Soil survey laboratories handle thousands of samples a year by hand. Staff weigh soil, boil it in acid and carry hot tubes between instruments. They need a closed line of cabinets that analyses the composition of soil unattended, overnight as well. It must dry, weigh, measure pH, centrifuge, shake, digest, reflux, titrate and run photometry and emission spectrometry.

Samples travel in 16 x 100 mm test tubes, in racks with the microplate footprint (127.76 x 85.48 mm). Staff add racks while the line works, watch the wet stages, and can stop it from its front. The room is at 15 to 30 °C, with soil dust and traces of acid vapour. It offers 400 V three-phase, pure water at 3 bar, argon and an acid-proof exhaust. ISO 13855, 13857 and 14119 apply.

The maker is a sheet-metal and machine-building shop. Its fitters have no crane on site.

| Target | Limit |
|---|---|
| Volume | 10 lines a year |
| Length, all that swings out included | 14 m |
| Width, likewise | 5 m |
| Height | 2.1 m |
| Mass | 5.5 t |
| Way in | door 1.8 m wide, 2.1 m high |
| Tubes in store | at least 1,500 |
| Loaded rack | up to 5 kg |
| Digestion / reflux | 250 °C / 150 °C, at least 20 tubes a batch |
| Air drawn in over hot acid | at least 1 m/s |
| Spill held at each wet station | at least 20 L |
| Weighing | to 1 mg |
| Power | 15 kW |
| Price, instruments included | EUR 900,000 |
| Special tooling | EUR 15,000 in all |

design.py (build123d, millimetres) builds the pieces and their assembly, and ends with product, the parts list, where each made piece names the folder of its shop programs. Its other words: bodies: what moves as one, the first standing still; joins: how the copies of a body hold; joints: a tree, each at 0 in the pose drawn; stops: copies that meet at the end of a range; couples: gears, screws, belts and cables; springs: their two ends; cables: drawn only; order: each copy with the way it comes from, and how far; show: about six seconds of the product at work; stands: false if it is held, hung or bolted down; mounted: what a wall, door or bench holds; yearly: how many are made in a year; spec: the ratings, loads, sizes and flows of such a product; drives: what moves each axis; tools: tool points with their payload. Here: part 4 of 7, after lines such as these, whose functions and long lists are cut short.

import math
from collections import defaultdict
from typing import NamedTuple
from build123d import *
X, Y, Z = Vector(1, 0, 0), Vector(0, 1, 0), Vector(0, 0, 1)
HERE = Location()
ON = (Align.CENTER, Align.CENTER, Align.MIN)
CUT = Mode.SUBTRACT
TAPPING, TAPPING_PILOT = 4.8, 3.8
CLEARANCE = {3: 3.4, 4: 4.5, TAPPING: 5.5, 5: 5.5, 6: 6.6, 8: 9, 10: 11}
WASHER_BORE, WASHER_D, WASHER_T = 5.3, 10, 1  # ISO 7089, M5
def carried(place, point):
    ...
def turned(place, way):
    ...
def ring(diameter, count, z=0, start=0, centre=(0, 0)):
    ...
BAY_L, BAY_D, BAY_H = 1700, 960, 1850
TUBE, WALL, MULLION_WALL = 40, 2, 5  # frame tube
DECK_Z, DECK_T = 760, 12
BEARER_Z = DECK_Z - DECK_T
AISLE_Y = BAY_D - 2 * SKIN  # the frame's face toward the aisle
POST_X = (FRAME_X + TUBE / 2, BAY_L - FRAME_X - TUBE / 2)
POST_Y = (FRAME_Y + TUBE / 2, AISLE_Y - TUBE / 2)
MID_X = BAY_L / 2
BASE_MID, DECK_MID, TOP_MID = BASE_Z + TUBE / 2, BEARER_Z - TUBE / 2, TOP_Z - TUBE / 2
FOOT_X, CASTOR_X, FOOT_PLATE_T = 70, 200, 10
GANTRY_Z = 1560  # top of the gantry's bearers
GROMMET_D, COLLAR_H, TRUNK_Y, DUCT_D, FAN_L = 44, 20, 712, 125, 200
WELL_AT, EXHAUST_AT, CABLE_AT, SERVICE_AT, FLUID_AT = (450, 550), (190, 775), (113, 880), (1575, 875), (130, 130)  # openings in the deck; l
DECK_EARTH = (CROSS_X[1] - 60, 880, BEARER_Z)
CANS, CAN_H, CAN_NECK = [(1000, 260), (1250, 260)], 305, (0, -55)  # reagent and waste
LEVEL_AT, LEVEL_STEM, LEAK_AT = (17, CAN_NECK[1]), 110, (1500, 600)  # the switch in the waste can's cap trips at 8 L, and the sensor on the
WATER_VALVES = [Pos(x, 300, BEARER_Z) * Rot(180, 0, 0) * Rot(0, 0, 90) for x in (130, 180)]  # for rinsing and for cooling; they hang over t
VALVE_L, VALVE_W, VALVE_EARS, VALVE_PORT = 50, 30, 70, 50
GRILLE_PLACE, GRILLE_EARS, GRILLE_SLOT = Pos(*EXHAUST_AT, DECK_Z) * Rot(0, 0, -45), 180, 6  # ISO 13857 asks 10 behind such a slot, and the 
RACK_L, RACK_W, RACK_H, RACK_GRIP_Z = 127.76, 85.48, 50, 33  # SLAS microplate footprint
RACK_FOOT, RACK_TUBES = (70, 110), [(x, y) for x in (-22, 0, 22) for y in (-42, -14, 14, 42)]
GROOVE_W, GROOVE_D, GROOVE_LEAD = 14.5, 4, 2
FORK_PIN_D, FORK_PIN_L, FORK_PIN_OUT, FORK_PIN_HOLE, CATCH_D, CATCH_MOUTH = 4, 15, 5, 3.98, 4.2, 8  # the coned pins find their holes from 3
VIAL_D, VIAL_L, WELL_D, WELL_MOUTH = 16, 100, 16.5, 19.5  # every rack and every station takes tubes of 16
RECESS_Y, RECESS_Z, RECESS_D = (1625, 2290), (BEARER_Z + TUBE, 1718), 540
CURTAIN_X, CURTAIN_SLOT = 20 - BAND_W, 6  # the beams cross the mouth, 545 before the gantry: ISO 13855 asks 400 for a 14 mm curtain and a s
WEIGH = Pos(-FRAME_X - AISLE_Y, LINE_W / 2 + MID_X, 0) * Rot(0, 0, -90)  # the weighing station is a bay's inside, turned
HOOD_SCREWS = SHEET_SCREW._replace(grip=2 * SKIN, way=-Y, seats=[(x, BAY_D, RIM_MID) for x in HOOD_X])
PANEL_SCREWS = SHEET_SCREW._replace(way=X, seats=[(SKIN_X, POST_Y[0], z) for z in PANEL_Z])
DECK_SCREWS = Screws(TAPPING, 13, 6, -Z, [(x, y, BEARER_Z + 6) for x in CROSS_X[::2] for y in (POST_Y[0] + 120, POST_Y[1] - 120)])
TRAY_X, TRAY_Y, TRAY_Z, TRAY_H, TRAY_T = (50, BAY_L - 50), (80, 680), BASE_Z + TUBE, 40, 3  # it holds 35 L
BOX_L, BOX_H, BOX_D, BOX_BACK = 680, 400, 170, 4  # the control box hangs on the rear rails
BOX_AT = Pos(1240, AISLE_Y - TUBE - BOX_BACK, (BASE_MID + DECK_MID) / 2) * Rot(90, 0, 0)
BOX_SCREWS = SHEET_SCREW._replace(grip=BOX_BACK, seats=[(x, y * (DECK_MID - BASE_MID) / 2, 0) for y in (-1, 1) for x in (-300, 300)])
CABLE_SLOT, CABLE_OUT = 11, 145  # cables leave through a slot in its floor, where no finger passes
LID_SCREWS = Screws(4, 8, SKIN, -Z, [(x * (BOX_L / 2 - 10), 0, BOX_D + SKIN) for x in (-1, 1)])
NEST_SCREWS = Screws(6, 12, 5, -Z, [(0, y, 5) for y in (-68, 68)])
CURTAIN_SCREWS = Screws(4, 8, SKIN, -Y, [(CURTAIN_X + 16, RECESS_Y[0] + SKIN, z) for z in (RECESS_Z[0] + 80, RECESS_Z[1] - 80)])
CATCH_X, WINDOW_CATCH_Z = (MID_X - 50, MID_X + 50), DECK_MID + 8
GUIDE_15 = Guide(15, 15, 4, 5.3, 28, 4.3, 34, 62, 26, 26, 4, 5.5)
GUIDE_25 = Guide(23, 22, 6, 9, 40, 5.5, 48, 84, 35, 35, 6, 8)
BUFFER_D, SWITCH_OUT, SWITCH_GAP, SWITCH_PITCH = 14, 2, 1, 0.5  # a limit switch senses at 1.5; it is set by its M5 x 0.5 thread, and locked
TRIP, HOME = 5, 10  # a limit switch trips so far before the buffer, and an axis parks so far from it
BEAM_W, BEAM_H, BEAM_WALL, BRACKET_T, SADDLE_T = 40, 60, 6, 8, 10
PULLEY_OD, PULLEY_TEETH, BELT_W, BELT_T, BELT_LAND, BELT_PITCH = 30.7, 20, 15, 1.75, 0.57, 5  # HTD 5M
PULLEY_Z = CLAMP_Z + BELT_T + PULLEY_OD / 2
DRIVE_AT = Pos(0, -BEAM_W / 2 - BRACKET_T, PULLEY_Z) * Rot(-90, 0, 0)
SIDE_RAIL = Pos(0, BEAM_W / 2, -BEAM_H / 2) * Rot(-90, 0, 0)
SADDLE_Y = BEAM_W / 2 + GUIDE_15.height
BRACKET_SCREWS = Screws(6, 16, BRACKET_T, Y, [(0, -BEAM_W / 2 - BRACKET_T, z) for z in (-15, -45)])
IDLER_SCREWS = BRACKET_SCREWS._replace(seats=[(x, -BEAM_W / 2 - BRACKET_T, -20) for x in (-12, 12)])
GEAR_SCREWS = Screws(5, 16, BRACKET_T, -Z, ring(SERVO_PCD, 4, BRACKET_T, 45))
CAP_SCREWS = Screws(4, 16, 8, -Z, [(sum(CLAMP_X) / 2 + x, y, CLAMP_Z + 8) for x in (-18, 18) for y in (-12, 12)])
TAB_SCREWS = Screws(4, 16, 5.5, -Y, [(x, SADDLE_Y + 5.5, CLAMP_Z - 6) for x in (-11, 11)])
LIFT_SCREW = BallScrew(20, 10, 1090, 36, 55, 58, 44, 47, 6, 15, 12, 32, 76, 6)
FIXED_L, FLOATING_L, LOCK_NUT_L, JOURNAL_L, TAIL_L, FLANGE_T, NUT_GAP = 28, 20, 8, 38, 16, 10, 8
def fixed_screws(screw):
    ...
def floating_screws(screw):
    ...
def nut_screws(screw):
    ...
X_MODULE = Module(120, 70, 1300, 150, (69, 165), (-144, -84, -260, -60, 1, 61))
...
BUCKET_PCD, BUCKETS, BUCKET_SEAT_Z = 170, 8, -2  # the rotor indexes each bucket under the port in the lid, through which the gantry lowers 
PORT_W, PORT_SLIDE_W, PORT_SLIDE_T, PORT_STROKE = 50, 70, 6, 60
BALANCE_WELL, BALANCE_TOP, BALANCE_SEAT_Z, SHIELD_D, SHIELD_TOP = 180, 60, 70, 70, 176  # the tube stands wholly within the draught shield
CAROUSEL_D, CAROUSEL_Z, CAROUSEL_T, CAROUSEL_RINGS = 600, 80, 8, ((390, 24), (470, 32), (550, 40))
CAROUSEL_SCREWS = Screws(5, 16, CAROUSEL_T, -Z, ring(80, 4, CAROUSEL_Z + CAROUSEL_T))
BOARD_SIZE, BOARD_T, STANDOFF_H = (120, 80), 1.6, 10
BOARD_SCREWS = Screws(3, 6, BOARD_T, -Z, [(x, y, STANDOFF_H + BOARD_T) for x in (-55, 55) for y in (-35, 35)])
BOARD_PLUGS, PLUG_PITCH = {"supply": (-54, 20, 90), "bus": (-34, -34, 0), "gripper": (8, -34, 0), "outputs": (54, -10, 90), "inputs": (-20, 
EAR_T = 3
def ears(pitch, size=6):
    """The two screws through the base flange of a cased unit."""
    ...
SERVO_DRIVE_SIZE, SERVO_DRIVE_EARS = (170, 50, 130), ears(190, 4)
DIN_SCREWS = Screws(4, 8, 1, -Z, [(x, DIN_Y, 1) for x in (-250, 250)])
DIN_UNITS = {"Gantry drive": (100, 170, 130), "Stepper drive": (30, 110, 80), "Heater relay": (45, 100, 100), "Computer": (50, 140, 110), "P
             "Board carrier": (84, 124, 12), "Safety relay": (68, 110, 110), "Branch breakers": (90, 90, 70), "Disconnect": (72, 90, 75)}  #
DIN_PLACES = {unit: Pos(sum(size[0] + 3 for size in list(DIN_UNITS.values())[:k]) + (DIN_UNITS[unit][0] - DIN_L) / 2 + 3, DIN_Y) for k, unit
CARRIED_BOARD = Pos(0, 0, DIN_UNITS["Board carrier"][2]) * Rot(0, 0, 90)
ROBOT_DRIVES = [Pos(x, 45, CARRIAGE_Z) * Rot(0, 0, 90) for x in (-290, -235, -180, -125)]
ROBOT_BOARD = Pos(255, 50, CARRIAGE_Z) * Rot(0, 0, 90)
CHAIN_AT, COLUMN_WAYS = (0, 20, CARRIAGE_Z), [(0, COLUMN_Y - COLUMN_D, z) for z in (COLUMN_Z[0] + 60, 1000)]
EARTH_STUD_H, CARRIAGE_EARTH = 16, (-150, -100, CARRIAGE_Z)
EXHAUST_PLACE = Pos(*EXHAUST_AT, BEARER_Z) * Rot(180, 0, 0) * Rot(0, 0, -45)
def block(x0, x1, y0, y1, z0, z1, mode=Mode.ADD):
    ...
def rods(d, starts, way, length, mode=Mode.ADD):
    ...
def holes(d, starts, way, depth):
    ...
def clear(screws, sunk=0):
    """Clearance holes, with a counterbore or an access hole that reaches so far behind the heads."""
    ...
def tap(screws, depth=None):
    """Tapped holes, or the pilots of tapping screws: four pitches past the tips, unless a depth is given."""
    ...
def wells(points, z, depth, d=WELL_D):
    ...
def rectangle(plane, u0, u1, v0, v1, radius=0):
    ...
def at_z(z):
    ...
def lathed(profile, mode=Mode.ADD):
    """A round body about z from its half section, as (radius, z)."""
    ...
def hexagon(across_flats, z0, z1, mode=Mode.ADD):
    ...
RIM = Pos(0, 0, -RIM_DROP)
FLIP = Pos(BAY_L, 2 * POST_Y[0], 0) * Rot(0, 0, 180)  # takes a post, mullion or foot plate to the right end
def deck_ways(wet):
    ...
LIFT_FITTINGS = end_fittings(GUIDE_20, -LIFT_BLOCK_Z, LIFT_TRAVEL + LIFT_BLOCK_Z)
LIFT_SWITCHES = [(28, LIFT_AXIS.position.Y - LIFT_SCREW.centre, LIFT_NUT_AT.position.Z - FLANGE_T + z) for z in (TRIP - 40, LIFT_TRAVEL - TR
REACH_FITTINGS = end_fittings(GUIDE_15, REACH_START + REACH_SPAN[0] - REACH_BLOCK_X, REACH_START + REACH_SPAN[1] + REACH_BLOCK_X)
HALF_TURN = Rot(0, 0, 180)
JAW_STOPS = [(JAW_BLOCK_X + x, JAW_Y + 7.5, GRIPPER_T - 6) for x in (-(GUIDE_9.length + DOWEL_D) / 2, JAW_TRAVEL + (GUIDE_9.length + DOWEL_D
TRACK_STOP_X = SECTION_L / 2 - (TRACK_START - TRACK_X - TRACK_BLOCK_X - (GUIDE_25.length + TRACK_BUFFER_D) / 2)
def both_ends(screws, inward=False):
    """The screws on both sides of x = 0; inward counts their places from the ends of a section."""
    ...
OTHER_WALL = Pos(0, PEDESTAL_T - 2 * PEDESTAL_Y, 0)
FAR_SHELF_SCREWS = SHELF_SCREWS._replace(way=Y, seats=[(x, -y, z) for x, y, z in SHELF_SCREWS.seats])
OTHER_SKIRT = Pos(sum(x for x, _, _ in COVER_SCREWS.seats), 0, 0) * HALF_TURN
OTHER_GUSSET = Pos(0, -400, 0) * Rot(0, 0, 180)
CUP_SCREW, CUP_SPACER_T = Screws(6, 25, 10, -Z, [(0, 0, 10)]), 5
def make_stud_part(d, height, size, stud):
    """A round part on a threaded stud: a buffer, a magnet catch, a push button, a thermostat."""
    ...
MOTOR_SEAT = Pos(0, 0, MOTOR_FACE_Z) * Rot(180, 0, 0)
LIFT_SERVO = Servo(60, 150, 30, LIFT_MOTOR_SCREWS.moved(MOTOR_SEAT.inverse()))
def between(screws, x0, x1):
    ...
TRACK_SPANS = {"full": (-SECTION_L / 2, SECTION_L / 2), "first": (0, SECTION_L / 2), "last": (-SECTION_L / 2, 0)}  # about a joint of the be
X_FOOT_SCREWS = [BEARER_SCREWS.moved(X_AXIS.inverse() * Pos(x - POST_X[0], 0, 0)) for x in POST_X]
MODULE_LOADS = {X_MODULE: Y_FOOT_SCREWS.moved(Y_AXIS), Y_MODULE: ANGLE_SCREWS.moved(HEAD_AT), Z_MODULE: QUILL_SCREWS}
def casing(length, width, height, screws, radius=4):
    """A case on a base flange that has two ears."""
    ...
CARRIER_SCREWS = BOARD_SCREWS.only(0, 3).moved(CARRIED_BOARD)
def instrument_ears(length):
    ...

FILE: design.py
def make_table_case():
    with BuildPart() as case:
        casing(130, 130, 55, instrument_ears(130))
        holes(100.1, [(0, 0, 55)], -Z, 30)
        rods(57, [(0, 60, 29)], Y, 110)  # its stepper motor
    return case.part


def make_table_output():
    with BuildPart() as output:
        lathed([(25, 25.05), (50, 25.05), (50, CAROUSEL_Z), (25, CAROUSEL_Z)])
        tap(CAROUSEL_SCREWS, 12)
    return output.part


TRAY_TOP = TRAY_Z + TRAY_T


def make_spill_tray():
    with BuildPart() as tray:
        (x0, x1), (y0, y1) = TRAY_X, TRAY_Y
        block(x0, x1, y0, y1, TRAY_Z, TRAY_Z + TRAY_H)
        block(x0 + TRAY_T, x1 - TRAY_T, y0 + TRAY_T, y1 - TRAY_T, TRAY_TOP, TRAY_Z + TRAY_H, CUT)
    return tray.part


PORT_AT = Vector(BUCKET_PCD / 2, 0, CENTRIFUGE_Z[1])


def make_centrifuge():
    with BuildPart() as unit:
        (low, top), (floor, lid), half, x, w = CENTRIFUGE_Z, BOWL_Z, CENTRIFUGE_D / 2 + 20, PORT_AT.X, PORT_SLIDE_W / 2
        extrude(rectangle(Plane.XY, -half, half, -half, half, 20), CENTRIFUGE_SCREWS.grip)
        rods(CENTRIFUGE_D, [(0, 0, low)], Z, top - low)
        holes(CENTRIFUGE_D - 20, [(0, 0, floor)], Z, lid - floor)
        holes(30.1, [(0, 0, floor)], -Z, 60)
        block(x - w - 7, x + w + 7, -w - 7, w + PORT_STROKE + 7, top, top + 10)  # the frame of the hatch
        block(x - w - 0.05, x + w + 0.05, -w, w + PORT_STROKE, top, top + PORT_SLIDE_T + 0.1, CUT)
        block(x - w + 5, x + w - 5, 5 - w, w + PORT_STROKE - 5, top, top + 10, CUT)
        block(x - PORT_W / 2, x + PORT_W / 2, -PORT_W / 2, PORT_W / 2, lid, top, CUT)
        block(x - 20, x + 20, w + PORT_STROKE + 7, w + PORT_STROKE + 50, top, top + 25)  # the hatch's motor
        clear(CENTRIFUGE_SCREWS)
    return unit.part


def make_centrifuge_rotor():
    with BuildPart() as rotor:
        low, rim = BOWL_Z[0] - 59.9, BUCKET_SEAT_Z + 70
        rods(30, [(0, 0, low)], Z, rim - low)
        rods(BUCKET_PCD, [(0, 0, rim - 16)], Z, 12)
        rods(28, ring(BUCKET_PCD, BUCKETS, rim), -Z, 76)
        holes(WELL_D, ring(BUCKET_PCD, BUCKETS, rim), -Z, rim - BUCKET_SEAT_Z)
    return rotor.part


def make_centrifuge_hatch():
    with BuildPart() as hatch:
        with Locations(PORT_AT + (0, PORT_STROKE, 0.05)):
            Box(PORT_SLIDE_W, PORT_SLIDE_W, PORT_SLIDE_T, align=ON)
    return hatch.part


def make_pedestal():
    with BuildPart() as pedestal:
        extrude(rectangle(Plane.XY, -150, 150, -150, 150, 20), 90)
        rods(160, [(0, 0, 90)], Z, DECK_Z - 80)
    return pedestal.part


def make_balance():  # its origin lies on its axis, level with the deck
    with BuildPart() as balance:
        extrude(rectangle(at_z(10), -70, 70, -140, 70, 10), BALANCE_TOP - 10)
        rods(SHIELD_D, [(0, 0, BALANCE_TOP)], Z, SHIELD_TOP - BALANCE_TOP)  # the draught shield
        holes(SHIELD_D - 6, [(0, 0, BALANCE_TOP)], Z, SHIELD_TOP - BALANCE_TOP)
        rods(26, [(0, 0, BALANCE_TOP)], Z, BALANCE_SEAT_Z + WELL_DEEP - BALANCE_TOP)  # the tube holder on its pan
        wells([(0, 0)], BALANCE_SEAT_Z + WELL_DEEP, WELL_DEEP)
    return balance.part


def make_shield_lid():  # its knob is as thick as a tube, for the gantry's fingers
    with BuildPart() as lid:
        lathed([(0, 0), (SHIELD_D / 2, 0), (SHIELD_D / 2, 4), (VIAL_D / 2, 4), (VIAL_D / 2, 30), (0, 30)])
    return lid.part


def make_exhaust_fan():
    with BuildPart() as fan:
        extrude(rectangle(Plane.XY, -104, 104, -20, 20, 5), EAR_T)
        Cylinder(80, 140, align=ON)
        Hole(75)
        lathed([(75, 140), (80, 140), (DUCT_D / 2, 170), (DUCT_D / 2, FAN_L), (DUCT_D / 2 - 3, FAN_L), (DUCT_D / 2 - 3, 170)])
        rods(60, [(0, 0, 50)], Z, 60)
        with Locations((0, 0, 80)), PolarLocations(52, 5), Locations(Rot(35, 0, 0)):
            Box(50, 2, 34)
        clear(ears(190))
    return fan.part


def make_fan_grille():  # its collar keeps spills out of the fan, and its bars fingers and tubes
    with BuildPart() as grille:
        with BuildSketch():
            SlotCenterToCenter(GRILLE_EARS, 18)
        extrude(amount=EAR_T)
        Cylinder(78, COLLAR_H, align=ON)
        holes(150, [(0, 0, 0)], Z, COLLAR_H - 3)
        with BuildSketch():
            with GridLocations(GRILLE_SLOT + 2, 1, 17, 1):
                Rectangle(GRILLE_SLOT, 150)
            Circle(73, mode=Mode.INTERSECT)
        extrude(amount=COLLAR_H, mode=CUT)
        clear(ears(GRILLE_EARS))
    return grille.part


CAN_TOP = TRAY_TOP + CAN_H


def make_can():
    with BuildPart() as can:
        extrude(rectangle(at_z(TRAY_TOP), -95, 95, -115, 115, 30), CAN_H - 35)
        rods(55, [(*CAN_NECK, CAN_TOP)], -Z, 35)
        holes(10, [(*point, CAN_TOP) for point in (CAN_NECK, LEVEL_AT)], -Z, LEVEL_STEM + 5)  # the cap's ports: for the tube and its air, and for a switch
    return can.part


def make_cartridge():
    with BuildPart() as heater:
        hexagon(17, 0, 7)
        rods(12, [(0, 0, 0)], -Z, 12)
        rods(10, [(0, 0, 0)], -Z, 80)
    return heater.part


def make_electrode():
    with BuildPart() as electrode:
        lathed([(0, 0), (4, 0), (6, 6), (6, 110), (8, 110), (8, 150), (0, 150)])
    return electrode.part


def make_dosing_probe():  # the gantry takes it by its head, to dose into a tube or to draw from it
    with BuildPart() as probe:
        lathed([(0.5, 0), (1.5, 0), (1.5, 14), (6, 22), (6, 110), (8, 110), (8, 150), (0.5, 150)])
    return probe.part


def make_sample_tube(length=VIAL_L):
    with BuildPart() as vial:
        r = VIAL_D / 2
        lathed([(0, 0), (5, 0), (r, 4), (r, length), (r - 1, length), (r - 1, 4.5), (0, 4.5)])
    return vial.part


def make_grommet(d, t, collar=1.5):
    with BuildPart() as grommet:
        r = d / 2
        lathed([(r - 2, collar), (r + 1, collar), (r + 1, 0), (r, 0), (r, -t), (r + 1, -t), (r + 1, -t - 1.5), (r - 2, -t - 1.5)])
    return grommet.part


def make_cable_gland():  # body, insert and dome nut as one
    with BuildPart() as gland:
        rods(GLAND_D, [(0, 0, 0)], -Z, GLAND_THREAD_L)
        hexagon(GLAND_FLATS, 0, GLAND_HEX_H)
        Cylinder(GLAND_FLATS / 2 - 1, GLAND_H, align=ON)
        fillet(gland.edges().sort_by(Axis.Z)[-1], 5)
        holes(GLAND_BORE, [(0, 0, GLAND_INSERT_Z)], -Z, GLAND_INSERT_Z + GLAND_THREAD_L)
        for d, point in MAST_CABLES:
            holes(d, [point], Z, GLAND_H)
    return gland.part


def make_light_curtain():
    with BuildPart() as bar:
        block(CURTAIN_X - 12, CURTAIN_X + 26, RECESS_Y[0] - 30, RECESS_Y[0], *RECESS_Z)
        tap(CURTAIN_SCREWS)
    return bar.part


def make_cup_spacer():
    with BuildPart() as spacer:
        Cylinder(15, CUP_SPACER_T, align=ON)
        Hole(CLEARANCE[6] / 2)
    return spacer.part


def make_hose_fitting():
    with BuildPart() as fitting:
        add(make_stud_part(15, 20, 10, 8))
        Hole(3)
        holes(8, [(0, 0, 20)], -Z, 16)
    return fitting.part


def make_vapour_sensor():
    with BuildPart() as sensor:
        extrude(rectangle(Plane.XY, -22, 22, -22, 22, 5), 24)
        holes(16, [(0, 0, 24)], -Z, 4)
    return sensor.part


# ======== Putting it together

PLACES, BODIES = defaultdict(list), defaultdict(list, frame=[])
JOINS, JOINTS, STOPS, SPRINGS, COUPLES, DRIVES, TOOLS, CABLES, ORDER, MOUNTED, WATER = ([] for _ in range(11))


def listed(vector):
    return [round(v, 4) + 0.0 for v in vector]


def facing(point, way):
    """The place that has its z along the way."""
    return Location(Plane(point, z_dir=way))


class Bench(NamedTuple):
    """Where work goes on: a frame of coordinates, the body that takes the pieces, and the list that takes the steps."""

    place: Location = HERE
    body: str = "frame"
    steps: list = ORDER

    def at(self, place):
        return self._replace(place=self.place * place)

    def on(self, body):
        return self._replace(body=body)

    def aside(self):
        return self._replace(steps=[])

    def beside(self, other):
        return self._replace(steps=other.steps)

    def point(self, point):
        return listed(carried(self.place, point))

    def way(self, way):
        return listed(turned(self.place, way))

    def copy(self, piece, place=HERE):
        PLACES[piece].append(self.place * place)
        name = f"{piece}-{len(PLACES[piece])}"
        BODIES[self.body].append(name)
        return name

    def step(self, names, *moves):
        """The moves lead from the pieces' place outward."""
        step = {"put": list(names)}
        if len(moves) == 1:
            step |= {"from": self.way(moves[0].normalized()), "travel": moves[0].length}
        elif moves:
            step["path"] = [self.way(move) for move in moves]
        self.steps.append(step)
        return step["put"]

    def put(self, piece, place=HERE, *moves):
        return self.step([self.copy(piece, place)], *moves)[0]

    def put_all(self, piece, places, *moves):
        return self.step([self.copy(piece, place) for place in places], *moves)

    def join(self, how, piece, place, move, *others):
        name = self.put(piece, place, move)
        JOINS.extend([name, other, how] for other in others)
        return name

    def weld(self, piece, place, move, *others):
        return self.join("weld", piece, place, move, *others)

    def stud(self, piece, points, way, travel=30, then=()):
        return self.put_all(piece, [facing(point, way) for point in points], way * travel, *then)

    def screw(self, *sets, then=()):
        """Sets of one size that point one way go in at one step."""
        first = sets[0]
        piece = "Tapping screw" if first.size == TAPPING else f"Screw M{first.size}x{first.length}"
        return self.stud(piece, [seat for screws in sets for seat in screws.seats], -first.way, first.length + 12, then)

    def dowel(self, pins, holder):
        for point in pins.points:
            self.join("press", "Locating dowel", facing(Vector(point) - pins.way * pins.proud, pins.way), -pins.way * 20, holder)

    def bring(self, group, name, *moves):
        ORDER.append({"group": name, "steps": group.steps})
        self.step([f"@{name}"], *moves)

    def joint(self, name, kind, point, axis, span=None, **words):
        """A joint on this body; it returns the bench of the body that it moves."""
        JOINTS.append({"name": name, "type": kind, "on": self.body, "moves": name, "at": self.point(point), "axis": self.way(axis), **({"range": list(span)} if span else {}), **words})
        return self.on(name)

    def rotor(self, name):
        return self.joint(name, "hinge", (0, 0, 0), Z)


LOOP = None


def wire(d, *legs, finish="black rubber"):
    """A cable round its corners, which each leg lists on its bench. At LOOP it bends back freely from one body to the next, as in a drag chain."""
    corners = [LOOP, *[LOOP if point is LOOP else (bench.body, carried(bench.place, point)) for bench, *points in legs for point in points], LOOP]
    through = []
    for k in (k for k, corner in enumerate(corners) if corner is not LOOP):
        (body, point), others = corners[k], [n for n in (k - 1, k + 1) if corners[n] is not LOOP]
        for other in others:
            leg = corners[other][1] - point
            inset = min(4 * d, 0.45 * leg.length) * (len(others) - 1)
            through.append([body, listed(point + leg.normalized() * inset), listed(leg.normalized() * (other - k))])
    CABLES.append({"d": d, "finish": finish, "through": through})


def drive(joint, parts, rated, peak, speed, brake=False):
    DRIVES.append({"joint": joint, "by": list(parts), "rated": rated, "peak": peak, "speed": speed, "brake": brake})


def stops(joint, span, pairs):
    STOPS.extend({"joint": joint, "at": end, "between": list(pair)} for end, pair in zip(span, pairs))


def fit_rail(bench, moving, rail, carriage, places, screws, travel=40):
    """A rail with its blocks, which stand at the places along it."""
    blocks = [bench.on(moving).copy(carriage, Pos(x, 0, 0)) for x in places]
    bench.step([bench.copy(rail), *blocks], Z * travel)
    bench.screw(screws)
    return blocks


def fit_ends(bench, fittings, buffer="Buffer", switches=True, guide=GUIDE_15):
    if switches:
        bench.stud("Limit switch", [(x, y, guide.gap - SWITCH_GAP - SWITCH_OUT) for x, y, _ in fittings[1]], Z)
    return bench.stud(buffer, fittings[0], Z)


def fit_servo(bench, name, piece, screws, travel=80):
    """A motor whose flange lies on z = 0. It returns the bench of its shaft, and its two parts."""
    rotor = bench.rotor(f"{name} motor")
    parts = bench.step([bench.copy(piece), rotor.copy(f"{piece} shaft")], -Z * travel)
    bench.screw(screws)
    return rotor, parts


def fit_belt_drive(bench, name, servo, motor_x, idler_x):
    """Brackets, motor and pulleys on a beam. It returns the motor's parts and the two pulleys."""
    for bracket, x, screws in (("Motor bracket", motor_x, BRACKET_SCREWS), ("Idler bracket", idler_x, IDLER_SCREWS)):
        bench.put(bracket, Pos(x, 0, 0), -Y * 20)
        bench.screw(screws.moved(Pos(x, 0, 0)))
    rotor, motor = fit_servo(bench.at(Pos(motor_x, 0, 0) * DRIVE_AT), name, servo, GEAR_SCREWS)
    wheel = rotor.join("clamp", "Drive pulley", HERE, Z * 35, motor[1])
    far = bench.at(Pos(idler_x, 0, 0) * DRIVE_AT)
    idler = far.step([far.copy("Idler stud"), far.rotor(f"{name} idler").copy("Idler pulley")], Z * 20)[1]
    return motor, (wheel, idler)


def lay_belt(bench, piece, place):
    belt = bench.copy(piece, place)
    bench.steps.append({"put": [belt], "in_place": "wound"})
    return belt


def fit_belt(bench, carriage, name, piece, pulleys_x, wheels):
    belt = lay_belt(bench, piece, Pos(min(pulleys_x), 0, PULLEY_Z) * Rot(90, 0, 0))
    clamp = carriage.put("Belt clamp", HERE, Z * 8, -Y * 60)
    carriage.screw(CAP_SCREWS)
    COUPLES.append({"follows": f"{name} motor", "drive": name, "ratio": -360 / (PULLEY_TEETH * BELT_PITCH), "between": [wheels[0], clamp], "belt": belt})
    COUPLES.append({"follows": f"{name} idler", "drive": f"{name} motor", "between": [wheels[1], wheels[0]], "belt": belt})


def fit_screw_drive(bench, name, kind, screw, servo, nut_z, carrier, seat_screws):
    """A ball screw with its supports, the block of its nut, and its motor; carrier is that block's copy."""
    rotor, moving, unit = bench.rotor(f"{name} motor"), bench.on(name).at(Pos(0, 0, nut_z)), bench.aside()
    spindle, nut = unit.step([rotor.copy(f"{kind} ball screw"), moving.copy(f"{kind} ball nut")])
    unit.step([carrier], -Z * (screw.thread + 40))
    unit.on(name).screw(nut_screws(screw).moved(Pos(0, 0, nut_z)))
    unit.put(f"{kind} fixed support", HERE, Z * 60)
    unit.put(f"{kind} floating support", HERE, -Z * 25)
    unit.on(rotor.body).put(f"{kind} lock nut", HERE, Z * 30)
    coupling = unit.on(rotor.body).join("clamp", f"{kind} coupling", HERE, Z * 20, spindle)
    bench.bring(unit, f"{name} screw", Y * 70)
    bench.screw(fixed_screws(screw), floating_screws(screw))
    bench.put(f"{kind} motor seat", HERE, Y * 70)
    bench.screw(seat_screws)
    motor = bench.step([bench.copy(f"{kind} servo", MOTOR_SEAT), rotor.copy(f"{kind} servo shaft", MOTOR_SEAT)], Z * 40)
    bench.screw(servo.screws.moved(MOTOR_SEAT))
    JOINS.append([coupling, motor[1], "clamp"])
    return motor, spindle, nut

def fit_gripper(bench, name, finger, *moves):
    """Each jaw presses with 60 N at the motor's rated current, and with 80 N at the board's limit of 0.75 A."""
    hand = bench.aside()
    hand.put("Gripper body")
    rotor, motor = fit_servo(hand, f"{name} jaw", "Jaw motor", JAW_MOTOR_SCREWS, 30)
    pinion = rotor.put("Jaw pinion", HERE, Z * 20)
    rotor.stud("Set screw", [(JAW_FLAT + 4, 0, GRIPPER_T + 5)], X, 10)
    pins = hand.put_all("Dowel", [Pos(*point) for point in JAW_STOPS], Z * 15)
    JOINS.extend([pin, hand.steps[0]["put"][0], "press"] for pin in pins)
    racks = []
    for side, jaw_name in ((HERE, f"{name} jaw"), (HALF_TURN, f"{name} other jaw")):
        jaw = hand.at(side).joint(jaw_name, "slide", (JAW_BLOCK_X, JAW_Y, JAW_Z), X, (0, JAW_TRAVEL))
        carriage = fit_rail(hand.at(side * JAW_RAIL), jaw_name, "Jaw rail", "Block 9", [JAW_BLOCK_X], JAW_RAIL_SCREWS, 20)[0]
        racks.append(jaw.put("Jaw rack", HERE, Z * 10))
        jaw.screw(JAW_SCREWS)
        if side is HERE:
            stops(jaw_name, (0, JAW_TRAVEL), [(carriage, pin) for pin in pins])
    for side, jaw_name in ((HERE, f"{name} jaw"), (HALF_TURN, f"{name} other jaw")):
        jaw = hand.at(side).on(jaw_name)
        jaw.put(finger, HERE, Z * 20)
        jaw.screw(FINGER_SCREWS)
    per_degree = -math.pi * MODULE * PINION_TEETH / 360
    COUPLES.append({"follows": rotor.body, "drive": f"{name} jaw", "ratio": 1 / per_degree, "between": [pinion, racks[0]]})
    COUPLES.append({"follows": f"{name} other jaw", "drive": rotor.body, "ratio": per_degree, "between": [racks[1], pinion]})
    drive(f"{name} jaw", motor, 60, 80, 50, brake=True)
    bench.bring(hand, f"{name} gripper", *moves)
    bench.screw(GRIPPER_SCREWS)
    return hand.steps[0]["put"][0]


def terminal(unit, along=0):
    """A terminal of a unit in the control box."""
    width, _, depth = DIN_UNITS[unit]
    return carried(BOX_AT * DIN_PLACES[unit], (-width / 4, along, depth - 8))


def board_plug(plug, pin=1, board=BOX_AT * DIN_PLACES["Board carrier"] * CARRIED_BOARD):
    x, y, turn = BOARD_PLUGS[plug]
    return carried(board * Pos(x, y) * Rot(0, 0, turn), (PLUG_PITCH * (pin - 1), 0, STANDOFF_H + BOARD_T))


def before(point, y):
    return (point.X, y, point.Z)


LEFT, RIGHT = (BOX_AT.position.X + side * (BOX_L / 2 + 20) for side in (-1, 1))
SILL_Z, UNDER_DECK, SLOT_Y = BOX_AT.position.Z - BOX_H / 2 - 20, BEARER_Z - TUBE - 24, BOX_AT.position.Y - CABLE_OUT
POWER, SIGNAL, SAFETY, EARTH, FLUID = "black rubber", "grey rubber", "yellow rubber", "#8fb52a rubber", "blue plastic"


def leave(source, x, z=None, y=740):
    """The way from a terminal, out through the slot in the box's floor to x, and up to z."""
    return [source, before(source, SLOT_Y), (source.X, SLOT_Y, SILL_Z), (x, y, SILL_Z), *([(x, y, z)] if z else [])]


def rise(deck, source, offset=0):
    """The leg from a terminal up through the service hole."""
    x, y, low = SERVICE_AT[0], SERVICE_AT[1] + offset, BEARER_Z - 34
    return (deck.at(Pos(0, 0, -DECK_Z)), *leave(source, RIGHT, low, 740 + offset / 2), (x, y, low), (x, y, DECK_Z + COLLAR_H + 25))


def feed(deck, source, lane, *points, then=(), d=6, finish=POWER):
    """A lead from a terminal, up through the service hole, along the back of the deck to its lane, and on through the points."""
    offset = (lane - 900) / 50
    x, y = SERVICE_AT[0] + math.copysign(55, lane - SERVICE_AT[0]), SERVICE_AT[1] + offset
    wire(d, rise(deck, source, offset), (deck, (x, y, COLLAR_H + 25), *[(x - 50, y, 8)] * (lane < x - 80), (lane, y, 8), *points), *then, finish=finish)


def pipe(deck, d, start, slot, lane, *points):
    """A tube from its start under the deck, up through a slot of the fluids' hole, along the front of the deck to its lane, and on through the points."""
    (x, y, _), row, low, high = ring(24, 5, centre=FLUID_AT)[slot], 85 + 10 * slot, BEARER_Z - TUBE - 10, COLLAR_H + 35
    wire(d, (deck.at(Pos(0, 0, -DECK_Z)), *start, *[(*start[-1][:2], low)] * (start[-1][2] < low - 1), (x, y, low), (x, y, DECK_Z + high)),
         (deck, (FLUID_AT[0] + 70, row, high), (FLUID_AT[0] + 130, row, 6), (lane, row, 6), *points), finish=FLUID)


def from_floor(k):
    """The start of a tube that the building supplies: it rises behind the tray, at the end away from the electrics, and crosses over it."""
    x = 100 + 10 * k
    return [(x, TRAY_Y[1] + 15, 0), (x, TRAY_Y[1] + 15, 240), (x, 220, 240)]


def from_can(k):
    return [(CANS[k][0] + CAN_NECK[0], CANS[k][1] + CAN_NECK[1], CAN_TOP)]


def from_valve(deck, k):
    """Water from the building passes a valve that only current holds open. It lays the valve's inlet and lead, and returns the start of the tube from its outlet."""
    bay, (x, y, _), z = deck.at(Pos(0, 0, -DECK_Z)), WATER_VALVES[k].position, BEARER_Z - VALVE_PORT
    wire(8, (bay, *from_floor(k)[:2], (x, y + 150, 240), (x, y + 150, z), (x, y + VALVE_L / 2, z)), finish=FLUID)
    side, coil = x + VALVE_W / 2, BEARER_Z - 20
    wire(4, (bay, *leave(board_plug("outputs", 8 + k), LEFT, UNDER_DECK), (LEFT, y + 40, UNDER_DECK), (side + 12, y + 40, UNDER_DECK), (side + 12, y + 20, coil), (side + 12, y, coil), (side, y, coil)), finish=SIGNAL)
    return [(x, y - VALVE_L / 2, z), (x, y - VALVE_L / 2 - 50, z)]


def drain(deck, d, *points):
    """A tube that falls all the way: through the deck under the last of the points, and on to the waste can."""
    (x, y, _), can = points[-1], from_can(1)[0]
    wire(d, (deck, *points), (deck.at(Pos(0, 0, -DECK_Z)), (x, y, UNDER_DECK - 10), (*can[:2], CAN_TOP + 80), can), finish=FLUID)


def earth(bench, *points):
    wire(4, (bench, *points), finish=EARTH)


def behind(switch, depth=30):
    """The way of a limit switch's lead, to its tail."""
    return [Vector(switch) - Z * depth, Vector(switch) - Z * 16]


def link(rail, first, second, depth=30):
    wire(3, (rail, *behind(first, depth)[::-1], *behind(second, depth)), finish=SIGNAL)


def wire_gantry(cabinet, bridge, head, hand):
    """Each module's cable carries power, encoder, brake and limit switches. They rise through the deck's corner, and run in drag chains behind the X module and beside the Y module."""
    starts = [terminal("Gantry drive", -25 * k) for k in range(3)] + [board_plug("gripper", 4)]
    under = GANTRY_Z - 110
    up = [[*leave(start, 330, y=729 + 7 * k), (330, y, SILL_Z), (x, y, SILL_Z), (x, y, under)] for k, (start, (x, y, _)) in enumerate(zip(starts, ring(16, 4, centre=CABLE_AT)))]
    motor = carried(X_AXIS, (X_MODULE.motor[1] - 10, X_MODULE.motor[2] + 40, X_MODULE.motor[4]))
    wire(7, (cabinet, *up[0], (motor.X, motor.Y, under), motor))
    chains = []
    for k, way in enumerate(up[1:]):
        x, back = way[-1][0], X_MODULE.width / 2 + 21 + 7 * k
        y = X_AXIS.position.Y + back
        chains.append([(cabinet, *way, (x, y, GANTRY_Z - 60), (x, y, GANTRY_Z + 20), (MID_X + 80, y, GANTRY_Z + 20), LOOP), (bridge, (120, back, 170), (60 - 60 * k - 55 * (k > 0), back, 170))])
    motor = carried(Y_AXIS, (Y_MODULE.motor[0] + 20, Y_MODULE.motor[2] + 40, Y_MODULE.motor[5]))
    wire(6, *chains[0], (bridge, (60, motor.Y, 170), (motor.X, motor.Y, 170), motor))
    beside = [[(bridge, (x, 20, 90), (x, -450, 90), LOOP), (head, (x, -60, 70), (x, 45 * k, 70))] for k, x in enumerate((-55, -62))]
    wire(6, *chains[1], *beside[0], (head, (Z_MODULE_X, 0, 70)))
    wire(5, *chains[2], *beside[1], (head, (90, 45, 70), (90, 45, -250)), (hand, (HAND_L / 2 + 25, 0, -60), (HAND_L / 2 + 25, 0, 20), (HAND_L / 2, 0, 20)))


def fit_module(bench, name, axis, module, pose, *rating, brake=False):
    """A linear module, with its slider so far along. It returns the slider's bench."""
    span = (-pose, module.stroke - pose)
    slider = bench.joint(f"{name} {axis}", "slide", (pose, 0, MODULE_FLOOR), X, span).at(Pos(pose, 0, 0))
    parts = bench.step([bench.copy(f"{axis.upper()} module"), slider.copy(f"{axis.upper()} slider")], Z * 30)
    stops(slider.body, span, [parts[::-1]] * 2)
    drive(slider.body, parts, *rating, brake=brake)
    return slider


def fit_tube_gripper(hand, name):
    span = (0, HAND_STROKE)
    jaws = [hand.at(side).joint(f"{name} {jaw}", "slide", (FINGER_X[1], HAND_PINION_D / 2, HAND_H - 11), X, span) for side, jaw in ((HERE, "jaw"), (HALF_TURN, "other jaw"))]
    unit, rotor = hand.aside(), hand.at(Pos(0, 0, HAND_H - 17)).rotor(f"{name} jaw motor").body
    case, pinion, *racks = unit.step([hand.copy("Tube gripper"), hand.on(rotor).copy("Tube gripper pinion"), *[jaw.copy("Tube gripper jaw") for jaw in jaws]])
    for jaw, rack in zip(jaws, racks):
        stops(jaw.body, span, [(rack, case)] * 2)
        jaw.beside(unit).put("Tube finger", HERE, Z * 30)
        jaw.beside(unit).screw(TUBE_FINGER_SCREWS)
    per_degree = -math.pi * HAND_PINION_D / 360
    COUPLES.append({"follows": rotor, "drive": jaws[0].body, "ratio": 1 / per_degree, "between": [pinion, racks[0]], "unit": True})
    COUPLES.append({"follows": jaws[1].body, "drive": rotor, "ratio": per_degree, "between": [racks[1], pinion], "unit": True})
    drive(jaws[0].body, (case, pinion), 40, 55, 50, brake=True)
    hand.bring(unit, f"{name} gripper", Z * 50)
    hand.screw(HAND_SCREWS)
    TOOLS.append({"on": case, "at": hand.point((0, 0, FINGER_Z[1] - 10)), "payload_kg": 1})


def fit_gantry(cabinet, name):
    """The X module lies along the back, the Y module reaches forward from its slider."""
    gantry = cabinet.aside()
    bridge = fit_module(gantry.at(X_AXIS), name, "x", X_MODULE, X_POSE, 150, 450, 800)
    head = fit_module(bridge.at(Y_AXIS), name, "y", Y_MODULE, Y_POSE, 80, 240, 500).at(HEAD_AT)
    bridge.screw(MODULE_LOADS[X_MODULE])
    head.put("Head bracket", ANGLE_AT, Z * 220)
    head.screw(ANGLE_SCREWS)
    quill = fit_module(head.at(Z_AXIS), name, "z", Z_MODULE, HOME, 300, 900, 250, brake=True)
    head.screw(Z_FOOT_SCREWS.moved(Z_AXIS))
    quill.put("Quill", HERE, Z * 20)
    quill.screw(QUILL_SCREWS)
    fit_tube_gripper(quill.at(HAND_AT), name)
    cabinet.bring(gantry, f"{name} gantry", Z * 800)
    cabinet.screw(*[screws.moved(X_AXIS) for screws in X_FOOT_SCREWS])
    wire_gantry(cabinet, bridge, head, quill.at(HAND_AT))


def fit_board(bench):
    bench.stud("Board standoff", [(x, y, 0) for x, y, _ in BOARD_SCREWS.seats], Z, 15)
    bench.put("IO board", Pos(0, 0, STANDOFF_H), Z * 20)
    bench.screw(BOARD_SCREWS)


# ---- The aisle robot

TRACK_SPAN = (TRACK_START - TRACK_POSE, TRACK_START + TRACK_TRAVEL - TRACK_POSE)
LIFT_SPAN = (-LIFT_POSE, LIFT_TRAVEL - LIFT_POSE)
TURN_SPAN = (TURN_POSE - TURN_RANGE, TURN_POSE + TURN_RANGE)


def fit_track(floor):
    """The bed's sections are spliced, and rails and racks bridge their joints. It returns the blocks, the buffers, and the length of rack that the pinion stands in."""
    for k in range(SECTIONS):
        section = floor.at(Pos(TRACK_X + SECTION_L * (k + 0.5), TRACK_Y, 0))
        sleepers = section.put_all("Sleeper", [Pos(x, 0, 0) for x in SLEEPER_X], Z * 30)
        MOUNTED.extend(sleepers)
        for side in (HERE, HALF_TURN):
            section.weld("Rail seat", side, Z * 30, section.weld("Bed beam", side, Z * 30, *sleepers))
        section.weld("Cable trough", Pos(0, TROUGH_Y, SLEEPER_T), Z * 80, *sleepers)
    buffers, blocks = [], []
    for k in range(SECTIONS + 1):
        middle, kind = TRACK_X + SECTION_L * k, {0: "first", SECTIONS: "last"}.get(k, "full")
        splice, end = floor.at(Pos(middle, TRACK_Y, 0)), kind != "full"
        for side in () if end else (HERE, HALF_TURN):
            splice.at(side).put("Splice plate", HERE, -Y * 20)
            splice.at(side).screw(SPLICE_SCREWS)
        rack = splice.put(f"{kind.capitalize()} track rack", HERE, Z * 30)
        if abs(TRACK_POSE + TRACK_DRIVE_AT.position.X - middle) < SECTION_L / 2:
            meshed = rack
        splice.screw(between(both_ends(TRACK_RACK_SCREWS), *TRACK_SPANS[kind]))
        for y in (-GAUGE / 2, GAUGE / 2):
            seat = splice.at(Pos(0, y, BED_Z) * (HALF_TURN if kind == "last" else HERE))
            places = [TRACK_POSE - middle + x for x in (-TRACK_BLOCK_X, TRACK_BLOCK_X) if abs(TRACK_POSE - middle + x) < SECTION_L / 2]
            blocks += fit_rail(seat, "track", "Track end rail" if end else "Track rail", "Block 25", places, TRACK_RAIL_SCREWS if end else both_ends(TRACK_RAIL_SCREWS))
            if places:  # the block is slid along, clear of the screws
                seat.steps[-1]["aside"] = {blocks[-1]: seat.way(X * GUIDE_25.length)}
            if end:
                buffers += seat.stud("Track buffer", [(SECTION_L / 2 - TRACK_STOP_X, 0, 0)], Z)
    return blocks[1::2], buffers[1::2], meshed


def fit_turn_drive(carriage):
    """The pedestal with the motor, the belt and the reducer. It returns the bench of the turn plate, and the stop."""
    turn = carriage.joint("turn", "hinge", (0, 0, TURN_Z), Z, TURN_SPAN).at(Rot(0, 0, TURN_POSE))
    top, flange = carriage.aside(), Pos(0, 0, REDUCER_Z)
    top.put("Pedestal top")
    top.stud("Limit switch", TURN_SWITCHES, Z)
    stop = top.stud("Turn buffer", [TURN_STOP], Z)[0]
    wave = top.at(flange).rotor("turn wave")
    unit = top.step([top.copy("Reducer housing", flange), turn.copy("Reducer output", flange), wave.copy("Reducer input")], Z * 45)
    top.screw(REDUCER_SCREWS.moved(flange))
    wheel = wave.put("Reducer pulley", HERE, -Z * 20)
    wave.screw(INPUT_SCREWS)
    seat = carriage.aside().at(TURN_MOTOR_AT)
    seat.put("Turn motor seat")
    rotor, motor = fit_servo(seat, "turn", "Turn servo", FLANGE_SCREWS, 40)
    pinion = rotor.join("clamp", "Turn motor pulley", HERE, Z * 25, motor[1])
    carriage.stud("Gland post", GLAND_POSTS, Z)
    carriage.put("Gland plate", HERE, Z * 20)
    carriage.screw(GLAND_PLATE_SCREWS)
    carriage.put("Cable gland", Pos(0, 0, GLAND_Z), Z * 20)
    for name, side in (("rear", HERE), ("front", OTHER_WALL)):
        wall = carriage.aside().at(side)
        plate = wall.put("Pedestal wall")
        for pins in (WALL_FOOT_PINS, WALL_TOP_PINS):
            wall.dowel(pins, plate)
        carriage.bring(wall, f"{name} pedestal wall", Z * 20)
    carriage.screw(WALL_FOOT_SCREWS, WALL_FOOT_SCREWS.moved(OTHER_WALL))
    carriage.bring(seat, "turn motor", Z * 160)
    for screws in (SHELF_SCREWS, FAR_SHELF_SCREWS):  # finger tight, with the seat slid in, until the belt is on and tensioned
        carriage.stud("Washer M5", [Vector(point) + screws.way * WASHER_T for point in screws.seats], -screws.way)
        carriage.screw(screws)
    carriage.bring(top, "turn reducer", Z * 60)
    carriage.screw(WALL_TOP_SCREWS, WALL_TOP_SCREWS.moved(OTHER_WALL))
    belt = lay_belt(carriage, "Turn belt", Pos(0, 0, TURN_BELT_Z))
    carriage.put("Belt tension bar", HERE, X * 20)
    carriage.screw(TENSION_BAR_SCREWS)
    carriage.stud("Belt tension screw", TENSION_SCREW.seats, X, TENSION_SCREW.length + 12)
    COUPLES.append({"follows": "turn wave", "drive": "turn", "ratio": -50, "between": [unit[2], unit[1]], "unit": True})
    COUPLES.append({"follows": "turn motor", "drive": "turn wave", "between": [pinion, wheel], "belt": belt})
    drive("turn", motor, 24, 70, 180)
    return turn, stop


def fit_reach(lift):
    axis = lift.at(REACH_AXIS)
    axis.put("Reach beam", HERE, Y * 30)
    axis.screw(REACH_BEAM_SCREWS, then=[Y * 60])
    boom = axis.joint("reach", "slide", (REACH_START, SADDLE_Y - 13, -BEAM_H / 2), X, REACH_SPAN).at(Pos(REACH_START, 0, 0))
    buffers = fit_ends(axis.at(SIDE_RAIL), REACH_FITTINGS)
    blocks = fit_rail(axis.at(SIDE_RAIL), "reach", "Reach rail", "Block 15", [REACH_START - REACH_BLOCK_X, REACH_START + REACH_BLOCK_X], REACH_RAIL_SCREWS)
    stops("reach", REACH_SPAN, zip(blocks, buffers))
    motor, wheels = fit_belt_drive(axis, "reach", "Belt servo", *REACH_PULLEYS)
    boom.put("Reach saddle", HERE, Y * 20)
    boom.screw(REACH_SADDLE_SCREWS)
    boom.put("Belt tab", HERE, Z * 30)
    boom.screw(TAB_SCREWS)
    fit_belt(axis, boom, "reach", "Reach belt", REACH_PULLEYS, wheels)
    drive("reach", motor, 150, 450, 500)
    boom.put("Boom", HERE, Y * 20)
    boom.screw(BOOM_SCREWS)
    boom.put("Wrist plate", HERE, Z * 20)
    boom.screw(WRIST_SCREWS)
    hand = fit_gripper(boom.at(BOOM_GRIPPER), "robot", "Fork finger", Z * 80)
    boom.put("Camera", CAMERA_AT, Z * 20)
    boom.screw(ears(CAMERA_EARS, 4).moved(CAMERA_AT))
    fork = boom.at(BOOM_GRIPPER)
    fork.put("Sample rack", Pos(0, RACK_GRIP_Z, FORK_GRIP) * Rot(90, 0, 0), Z * 130)
    for k, (side, jaw) in enumerate(((HERE, "robot jaw"), (HALF_TURN, "robot other jaw"))):
        fork.at(side).on(jaw).join("press", "Fork pin", facing((RACK_W / 2 - GROOVE_D - FORK_PIN_OUT + FORK_PIN_L, 0, FORK_GRIP), -X), X * 20, f"Fork finger-{k + 1}")
    TOOLS.append({"on": hand, "at": boom.at(BOOM_GRIPPER).point((0, 0, FORK_GRIP)), "payload_kg": 5})


def fit_cable_tube(turn):
    riser = turn.aside()
    foot = riser.put("Cable tube foot", TUBE_FOOT_AT)
    riser.join("glue", "Cable tube", CABLE_TUBE_AT, Z * (TUBE_SOCKET + 10), foot)  # two-part epoxy
    riser.put("Cable gland", TOP_GLAND_AT, Z * 20)
    turn.bring(riser, "cable tube", Z * 20)
    turn.screw(TUBE_FOOT_SCREWS.moved(TUBE_FOOT_AT))

def wire_robot(floor, carriage, turn, lift, boom):
    top = CARRIAGE_Z + SERVO_DRIVE_SIZE[2] - 8
    xs = [place.position.X for place in ROBOT_DRIVES]
    for source, d, y, top_z in ((terminal("Branch breakers", 35), 9, 25, 182), (terminal("Power supply", -50), 7, 15, 160)):  # the chain bends them at 4 diameters or more
        source, x = carried(WEIGH, source), carried(WEIGH, (0, SLOT_Y, 0)).X
        wire(d, (floor, source, (x, source.Y, source.Z), (x, source.Y, 25), (x, TRACK_Y + y, 25), (TRACK_POSE - 200, TRACK_Y + y, 25), LOOP),
             (carriage, (300, y, 100), (0, y, 100), (0, y, top_z), (xs[3] + 25, y, top_z)))
    for a, b in zip(xs, xs[1:]):
        wire(6, (carriage, (b, 60, top), (b, 60, top + 30), (a, 60, top + 30), (a, 60, top)))
    for name, start, lane in (("supply", -20, -38), ("bus", -10, -30), ("outputs", 60, 60)):  # both 24 V rails, the bus, and the drives' enable line
        plug = board_plug(name, 2, ROBOT_BOARD)
        wire(5, (carriage, (xs[3] + 25, start, 145), (-60, lane, 145), (190, lane, 145), (200, lane, 180), (plug.X, plug.Y, 180), plug), finish=SIGNAL)
    plugs = [board_plug("inputs", 2 + 2 * k, ROBOT_BOARD) for k in range(4)]
    ends = [[(x, y, CARRIAGE_Z - 5), (x, y, 165)] for x, y, _ in TRACK_SWITCHES]
    wire(3, (carriage, *ends[0], *ends[1][::-1]), finish=SIGNAL)
    wire(3, (carriage, *ends[1], (195, ends[1][1][1], 165), (195, plugs[2].Y, 165), (plugs[2].X, plugs[2].Y, 165), plugs[2]), finish=SIGNAL)
    for k, (x, y, z) in enumerate(TURN_SWITCHES):
        wire(3, (carriage, (x, y, z - 16), (x, y, z - 26), (160, -60, z - 26), (190, -60, z - 26), (190, plugs[3].Y, 190 + 4 * k), (plugs[3].X, plugs[3].Y, 190 + 4 * k), plugs[3]), finish=SIGNAL)
    earth(carriage, (xs[3], -35, 160), (xs[3], -100, 170), Vector(CARRIAGE_EARTH) + Z * EARTH_STUD_H)
    wire(6, (carriage, (xs[0], -10, top), (xs[0], -10, 292), (xs[0], -140, 292), (TRACK_DRIVE_AT.position.X, -150, 270), (TRACK_DRIVE_AT.position.X, TRACK_DRIVE_AT.position.Y - 30, 270)))
    wire(6, (carriage, (xs[1], 100, top), (xs[1], 100, 290), (-92, 50, 290), (-92, 50, 210), (110, 50, 210), (110, 30, 210)))
    back, starts = COLUMN_Y - COLUMN_D, [[(x, y, top), (x, y, 290), (-92, y, 290), (-92, y, z)] for x, y, z in ((xs[2], -30, 170), (xs[3], -20, 162))]
    for k, start in enumerate((board_plug("gripper", 4, ROBOT_BOARD), *plugs[:2])):
        starts.append([start, (start.X, start.Y, 175 - 7 * k), (190, -20, 175 - 7 * k), (180, -50, 175 - 7 * k), (30, -50, 170 - 7 * k)])
    starts.append([(xs[3] + 25, 40, 172)])  # the camera hangs on the bus
    trunks, mast, crown = [], turn.at(MAST_AT), TOP_GLAND_AT.position.Z + GLAND_H + 32
    for k, (start, (_, (x, y, _))) in enumerate(zip(starts, MAST_CABLES)):  # up through both glands, over, down the outside of the tube, and round to the column's back
        lane, z = (-8, 0, 8, -5, 5, 0)[k], COLUMN_Z[0] + 60 + 7 * (k > 2)
        bow, tied, low, side, rear = 64 + x, 34 + x, COLUMN_Z[0] + 25 + y, 116 + x, back - 30 - x
        trunks.append([(carriage, *start, (x, y, start[-1][2])),
                       (turn, (y, -x, crown + x), (y, bow, crown + x), (y, bow, crown - 70), (y, tied, crown - 170), (y, tied, low), (side, tied, low)),
                       (mast, (side, rear, low), (lane, rear, z), (lane, back + 30, z))])
    wire(6, *trunks[0], (mast, (-8, back + 30, COLUMN_Z[1] + 70), (-8, LIFT_AXIS.position.Y - 30, COLUMN_Z[1] + 70)))
    chains = [[(mast, (lane, back + 30, 1000), (lane, back - 35, 1000), (-side, back - 35, 1000), (-side, back - 35, 720)), (lift, (-side, -160, 720 - LIFT_POSE), (-side, -160, z))]
              for lane, side, z in ((0, 120, LIFT_LOW + 111), (8, 130, LIFT_LOW + 160), (-6, 140, LIFT_LOW + 170), (-11, 150, LIFT_LOW + 180))]
    wire(6, *trunks[1], *chains[0], (lift, (REACH_PULLEYS[0] + 80, -200, LIFT_LOW + 111), (REACH_PULLEYS[0] + 30, -200, LIFT_LOW + 111)))
    boom_y, tip = REACH_AXIS.position.Y + BOOM_Y, REACH_START + BOOM_GRIPPER.position.X
    wire(6, *trunks[2], *chains[1], (lift, (-130, boom_y, LIFT_LOW + 160)),
         (boom, (REACH_START - 110, boom_y, LIFT_LOW + 160), (REACH_START - 110, boom_y, LIFT_LOW + 23), (tip - 72, boom_y, LIFT_LOW + 23), (tip - 40, boom_y + MAST_BACK - 16, LIFT_LOW + 23)))
    wire(4, *trunks[5], *chains[3], (lift, (-150, boom_y + 10, LIFT_LOW + 180)), (boom, (REACH_START - 100, boom_y + 10, LIFT_LOW + 180), (REACH_START - 100, boom_y + 10, LIFT_LOW + 84)),
         (boom.at(REACH_AXIS * Pos(REACH_START, 0, 0) * CAMERA_AT), (-110, 10 - MAST_BACK, 20), (-50, 0, 20), (-20, 0, 20)), finish=SIGNAL)
    channel, axis, end = mast.at(facing(LIFT_SWITCHES[0], Y)), lift.at(REACH_AXIS), REACH_BEAM[1]
    wire(3, *trunks[3], (channel, *behind((0, 0, 0))), finish=SIGNAL)
    link(channel, (0, 0, 0), carried(facing(LIFT_SWITCHES[0], Y).inverse(), LIFT_SWITCHES[1]))
    wire(3, *trunks[4], *chains[2], (axis, (-140, 0, 114), (end + 25, 0, 114), (end + 25, -6, -BEAM_H / 2), (end - 10, -6, -BEAM_H / 2)), (axis.at(SIDE_RAIL), *behind(REACH_FITTINGS[1][1], 26)), finish=SIGNAL)
    link(axis.at(SIDE_RAIL), *REACH_FITTINGS[1], 26)


def fit_robot(floor):
    blocks, buffers, rack = fit_track(floor)
    carriage = floor.joint("track", "slide", (TRACK_POSE, TRACK_Y, BED_Z + GUIDE_25.rail_h), X, TRACK_SPAN).at(Pos(TRACK_POSE, TRACK_Y, 0))
    stops("track", TRACK_SPAN, zip(blocks, buffers))
    base = carriage.aside()
    base.put("Carriage plate")
    base.stud("Carriage grommet", [CHAIN_AT], Z)
    base.stud("Earth stud", [CARRIAGE_EARTH], Z)
    base.stud("Limit switch", TRACK_SWITCHES, -Z)
    rotor, motor = fit_servo(base.at(TRACK_DRIVE_AT), "track", "Track servo", TRACK_GEAR_SCREWS)
    pinion = rotor.join("clamp", "Track pinion", HERE, Z * 40, motor[1])
    COUPLES.append({"follows": "track motor", "drive": "track", "ratio": 360 / (math.pi * TRACK_PINION_D), "between": [pinion, rack], "unit": True})
    drive("track", motor, 550, 1600, 600)
    turn, stop = fit_turn_drive(base)
    turn = turn.beside(carriage)
    base.put_all("Servo drive", ROBOT_DRIVES, Z * 20)
    base.screw(*[SERVO_DRIVE_EARS.moved(place) for place in ROBOT_DRIVES])
    fit_board(base.at(ROBOT_BOARD))
    carriage.bring(base, "carriage", Z * 60)
    carriage.screw(*TRACK_BLOCK_SCREWS)

    mast = turn.aside().at(MAST_AT)
    mast.put("Column")
    mast.stud("Column grommet", COLUMN_WAYS, -Y)
    lift = mast.joint("lift", "slide", (0, LIFT_PLATE_Y, LIFT_LOW + LIFT_POSE), Z, LIFT_SPAN).at(Pos(0, 0, LIFT_POSE))
    for rail in LIFT_RAILS:
        blocks = fit_rail(mast.at(rail), "lift", "Lift rail", "Block 20", [LIFT_POSE - LIFT_BLOCK_Z, LIFT_POSE + LIFT_BLOCK_Z], LIFT_RAIL_SCREWS)
        buffers = fit_ends(mast.at(rail), LIFT_FITTINGS, switches=False)
    stops("lift", LIFT_SPAN, zip(blocks, buffers))
    mast.stud("Limit switch", [(x, LIFT_AXIS.position.Y - LIFT_NUT_BACK - SWITCH_GAP - SWITCH_OUT, z) for x, _, z in LIFT_SWITCHES], Y)
    nut_z = LIFT_POSE - LIFT_TRAVEL - NUT_GAP
    motor, spindle, nut = fit_screw_drive(mast.at(LIFT_AXIS), "lift", "Lift", LIFT_SCREW, LIFT_SERVO, nut_z, lift.copy("Lift nut block"), LIFT_SEAT_SCREWS.moved(LIFT_AXIS.inverse()))
    COUPLES.append({"follows": "lift motor", "drive": "lift", "ratio": -360 / LIFT_SCREW.lead, "between": [spindle, nut], "unit": True})
    drive("lift", motor, 700, 2100, 300, brake=True)
    lift.put("Lift plate", HERE, Y * 20)
    lift.screw(*LIFT_BLOCK_SCREWS)
    lift.screw(LIFT_NUT_SCREWS)
    for side in (HERE, OTHER_GUSSET):
        gusset = mast.at(side).put("Gusset", HERE, X * 20)
        if side is HERE:
            mast.dowel(GUSSET_PINS, gusset)
        mast.screw(GUSSET_SCREWS.moved(side))
    mast.put("Mast head", HERE, Z * 240)
    for side in (HERE, OTHER_GUSSET):
        mast.screw(MAST_HEAD_SCREWS.moved(side))
    hub = turn.beside(mast)
    plate = hub.put("Turn plate", HERE, -Z * 20)
    mast.screw(GUSSET_FOOT_SCREWS, GUSSET_FOOT_SCREWS.moved(OTHER_GUSSET))
    hub.dowel(OUTPUT_PIN, plate)
    stops("turn", TURN_SPAN, [(*hub.stud("Turn buffer", [TURN_LUG], -Z), stop)] * 2)
    turn.bring(mast, "mast", Z * 30)
    turn.screw(OUTPUT_SCREWS.moved(Pos(0, 0, REDUCER_Z)))
    turn.put("Cable liner", HERE, Z * 110)
    fit_reach(lift.beside(carriage))
    fit_cable_tube(turn)
    for half in (carriage, carriage.at(HALF_TURN)):
        half.put("Carriage cover", HERE, X * (CARRIAGE_L / 2 + 20))
        for skirt in (HERE, OTHER_SKIRT):
            half.screw(COVER_SCREWS.moved(skirt))
    wire_robot(floor, carriage, turn, lift, lift.on("reach"))


# ---- Cabinets

OTHER_POST = Pos(POST_X[1] - POST_X[0], 0, 0)


def fit_feet(bench, points):
    bench.put_all("Levelling foot", [Pos(*point) for point in points], -Z * 40)


def fit_frame(bench, far, cross_x=()):
    """Posts, long rails, the cross rails of the base and the foot plates. It returns the posts by their side, and the corners."""
    sides = (HERE, far)
    posts = [bench.copy(piece, side * end) for piece, side in zip(("Post", "Aisle post"), sides) for end in (HERE, FLIP)]
    bench.step(posts)
    pairs = (posts[:2], posts[2:])
    base = [bench.weld("Base rail", side, way * 50, *pair) for side, way, pair in zip(sides, (-Y, Y), pairs)]
    for side, way, pair in zip((HERE, far * RIM), (-Y, Y), pairs):
        bench.weld("Roof rail", side, way * 50, *pair)
    for x in cross_x:
        bench.weld("Cross rail", Pos(x, 0, BASE_MID), Z * 50, *base)
    corners = [(side * end, rail) for side, rail in zip(sides, base) for end in (HERE, FLIP)]
    for corner, rail in corners:
        bench.weld("Foot plate", corner, -Z * 20, rail)
    return pairs, [corner for corner, _ in corners]


def fit_wheels(bench, corners):
    fit_feet(bench, [carried(corner, (FOOT_X, POST_Y[0], 0)) for corner in corners])
    for corner in corners:
        place = Pos(carried(corner, (CASTOR_X, POST_Y[0], 0))) * Rot(0, 0, 90 if corner.position.Y < MID_X / 2 else -90)
        bench.put("Castor", place, -Z * 30)


def fit_hood(bench, piece, depth):
    bench.put(piece, HERE, Z * 60)
    bench.screw(HOOD_SCREWS.moved(Pos(0, depth - BAY_D, 0)))


def fit_back_panel(bench):
    bench.put("Back panel", HERE, -Y * 80)
    for end in (HERE, FLIP):
        bench.screw(PANEL_SCREWS.only(0, 2).moved(end))


TRUNKS = {"power": (16, 70), "stop loop and bus": (6, 45)}  # diameter, and height under the plinth


def branch(bench, d, trunk, end):
    """From a trunk, up through the box's floor, to a terminal."""
    z = TRUNKS[trunk][1]
    wire(d, (bench, (end.X, TRUNK_Y, z), (end.X, SLOT_Y, z), before(end, SLOT_Y), end))


def fit_electrics(bench, name, steppers=False, heaters=False):
    box = bench.aside().at(BOX_AT)
    box.put("Control box")
    rail = box.put("DIN rail", HERE, Z * BOX_D)
    box.screw(DIN_SCREWS, then=[Z * BOX_D])
    for unit, place in DIN_PLACES.items():
        if {"Stepper drive": steppers, "Heater relay": heaters}.get(unit, True):
            box.join("clamp", unit, place, Z * BOX_D, rail)
    carrier = box.at(DIN_PLACES["Board carrier"])
    carrier.put("IO board", CARRIED_BOARD * Pos(0, 0, STANDOFF_H), Z * BOX_D)
    carrier.screw(CARRIER_SCREWS, then=[Z * BOX_D])
    box.put("Control box lid", HERE, Z * 40)
    box.screw(LID_SCREWS)
    bench.bring(box, f"{name} electrics", -Y * 6, Z * 1750)
    bench.screw(BOX_SCREWS.only(0, 1).moved(BOX_AT), then=[-Y * 30, -Z * 70, -Y * 1400])  # from under the plinth
    bench.screw(BOX_SCREWS.only(2, 3).moved(BOX_AT), then=[Z * 1750])
    branch(bench, 10, "power", terminal("Disconnect", -35))
    branch(bench, 5, "stop loop and bus", terminal("Safety relay", -45))
    stud = Vector(CATCH_X[0], AISLE_Y - TUBE, WINDOW_CATCH_Z)
    bench.stud("Earth stud", [stud], -Y)
    earth(bench, *leave(terminal("Disconnect", 20), LEFT, 680), (stud.X + 10, stud.Y - 40, 680), stud + (10, -EARTH_STUD_H - 2, -20), stud - Y * EARTH_STUD_H)
    earth(bench, stud - Y * EARTH_STUD_H, stud - (0, EARTH_STUD_H + 4, 30), Vector(DECK_EARTH) - Z * 42, Vector(DECK_EARTH) - Z * EARTH_STUD_H)
    power = [(terminal("Disconnect", 10), terminal("Safety relay", 35)), (terminal("Disconnect", -10), terminal("Power supply", 50)), (terminal("Power supply", 40), terminal("Computer", -60)),
             (terminal("Power supply", 20), terminal("Safety relay", 25)), (terminal("Power supply", 30), board_plug("supply")), (terminal("Safety relay", 15), board_plug("supply", 3)),
             (terminal("Safety relay", 5), terminal("Branch breakers", -35)), (terminal("Branch breakers", -15), terminal("Gantry drive", 60))]
    signals = [(terminal("Computer", -50), terminal("Gantry drive", 35)), (terminal("Computer", 30), terminal("Safety relay", -35)), (terminal("Computer"), board_plug("bus", 2))]
    safety = []
    if steppers:
        power += [(terminal("Branch breakers"), terminal("Stepper drive", -20))]
        signals += [(terminal("Gantry drive", 20), terminal("Stepper drive", 35))]
    if heaters:
        power += [(terminal("Branch breakers", -25), terminal("Heater relay", -30)), (terminal("Power supply", 10), terminal("Heater relay", -10))]
        signals += [(board_plug("outputs", 6), terminal("Heater relay")), (terminal("Computer", 20), terminal("Heater relay", 5))]
        safety += [(terminal("Heater relay", 10), terminal("Safety relay", -15))]
    for k, (start, end, finish) in enumerate((*ends, finish) for leads, finish in ((power, POWER), (signals, SIGNAL), (safety, SAFETY)) for ends in leads):
        wire(4, (bench, start, before(start, 776 - 1.5 * k), before(end, 776 - 1.5 * k), end), finish=finish)


def fit_deck(bench, name, piece, nests, valves=0):
    table = bench.aside()
    table.put(piece)
    table.stud("Earth stud", [DECK_EARTH], -Z)
    if piece == "Fume deck":
        table.put("Exhaust fan", EXHAUST_PLACE, -Z * 20)
        table.screw(ears(190).moved(EXHAUST_PLACE))
        table.put("Fan grille", GRILLE_PLACE, Z * 20)
        table.screw(ears(GRILLE_EARS).moved(GRILLE_PLACE))
        x, y = EXHAUST_AT
        wire(DUCT_D, (bench, (x, y, BEARER_Z - FAN_L), (x, 795, 250), (x, 795, 0)), finish="grey plastic")  # to the building's exhaust
        wire(6, (bench, *leave(terminal("Disconnect", -20), x + 160, 680), (x + 160, y, 680), (x + 80, y, 680)))
    for place in WATER_VALVES[:valves]:
        table.put("Water valve", place, -Z * 20)
        table.screw(ears(VALVE_EARS, 4).moved(place))
    table.stud("Deck grommet", deck_ways(valves), Z)
    places = [Pos(*point, DECK_Z) for point in nests]
    seats = table.put_all("Nest", places, Z * 20)
    table.screw(*[NEST_SCREWS.moved(place) for place in places])
    bench.bring(table, f"{name} deck", Z * 1250)
    bench.screw(DECK_SCREWS)
    return seats


def fit_rack(bench, place, seat, tubes=0):
    rack = bench.join("rests", "Sample rack", place, Z * 20, seat)
    for x, y in RACK_TUBES[:tubes]:
        bench.join("rests", "Sample tube", place * Pos(x, y, RACK_H - 42), Z * 50, rack)
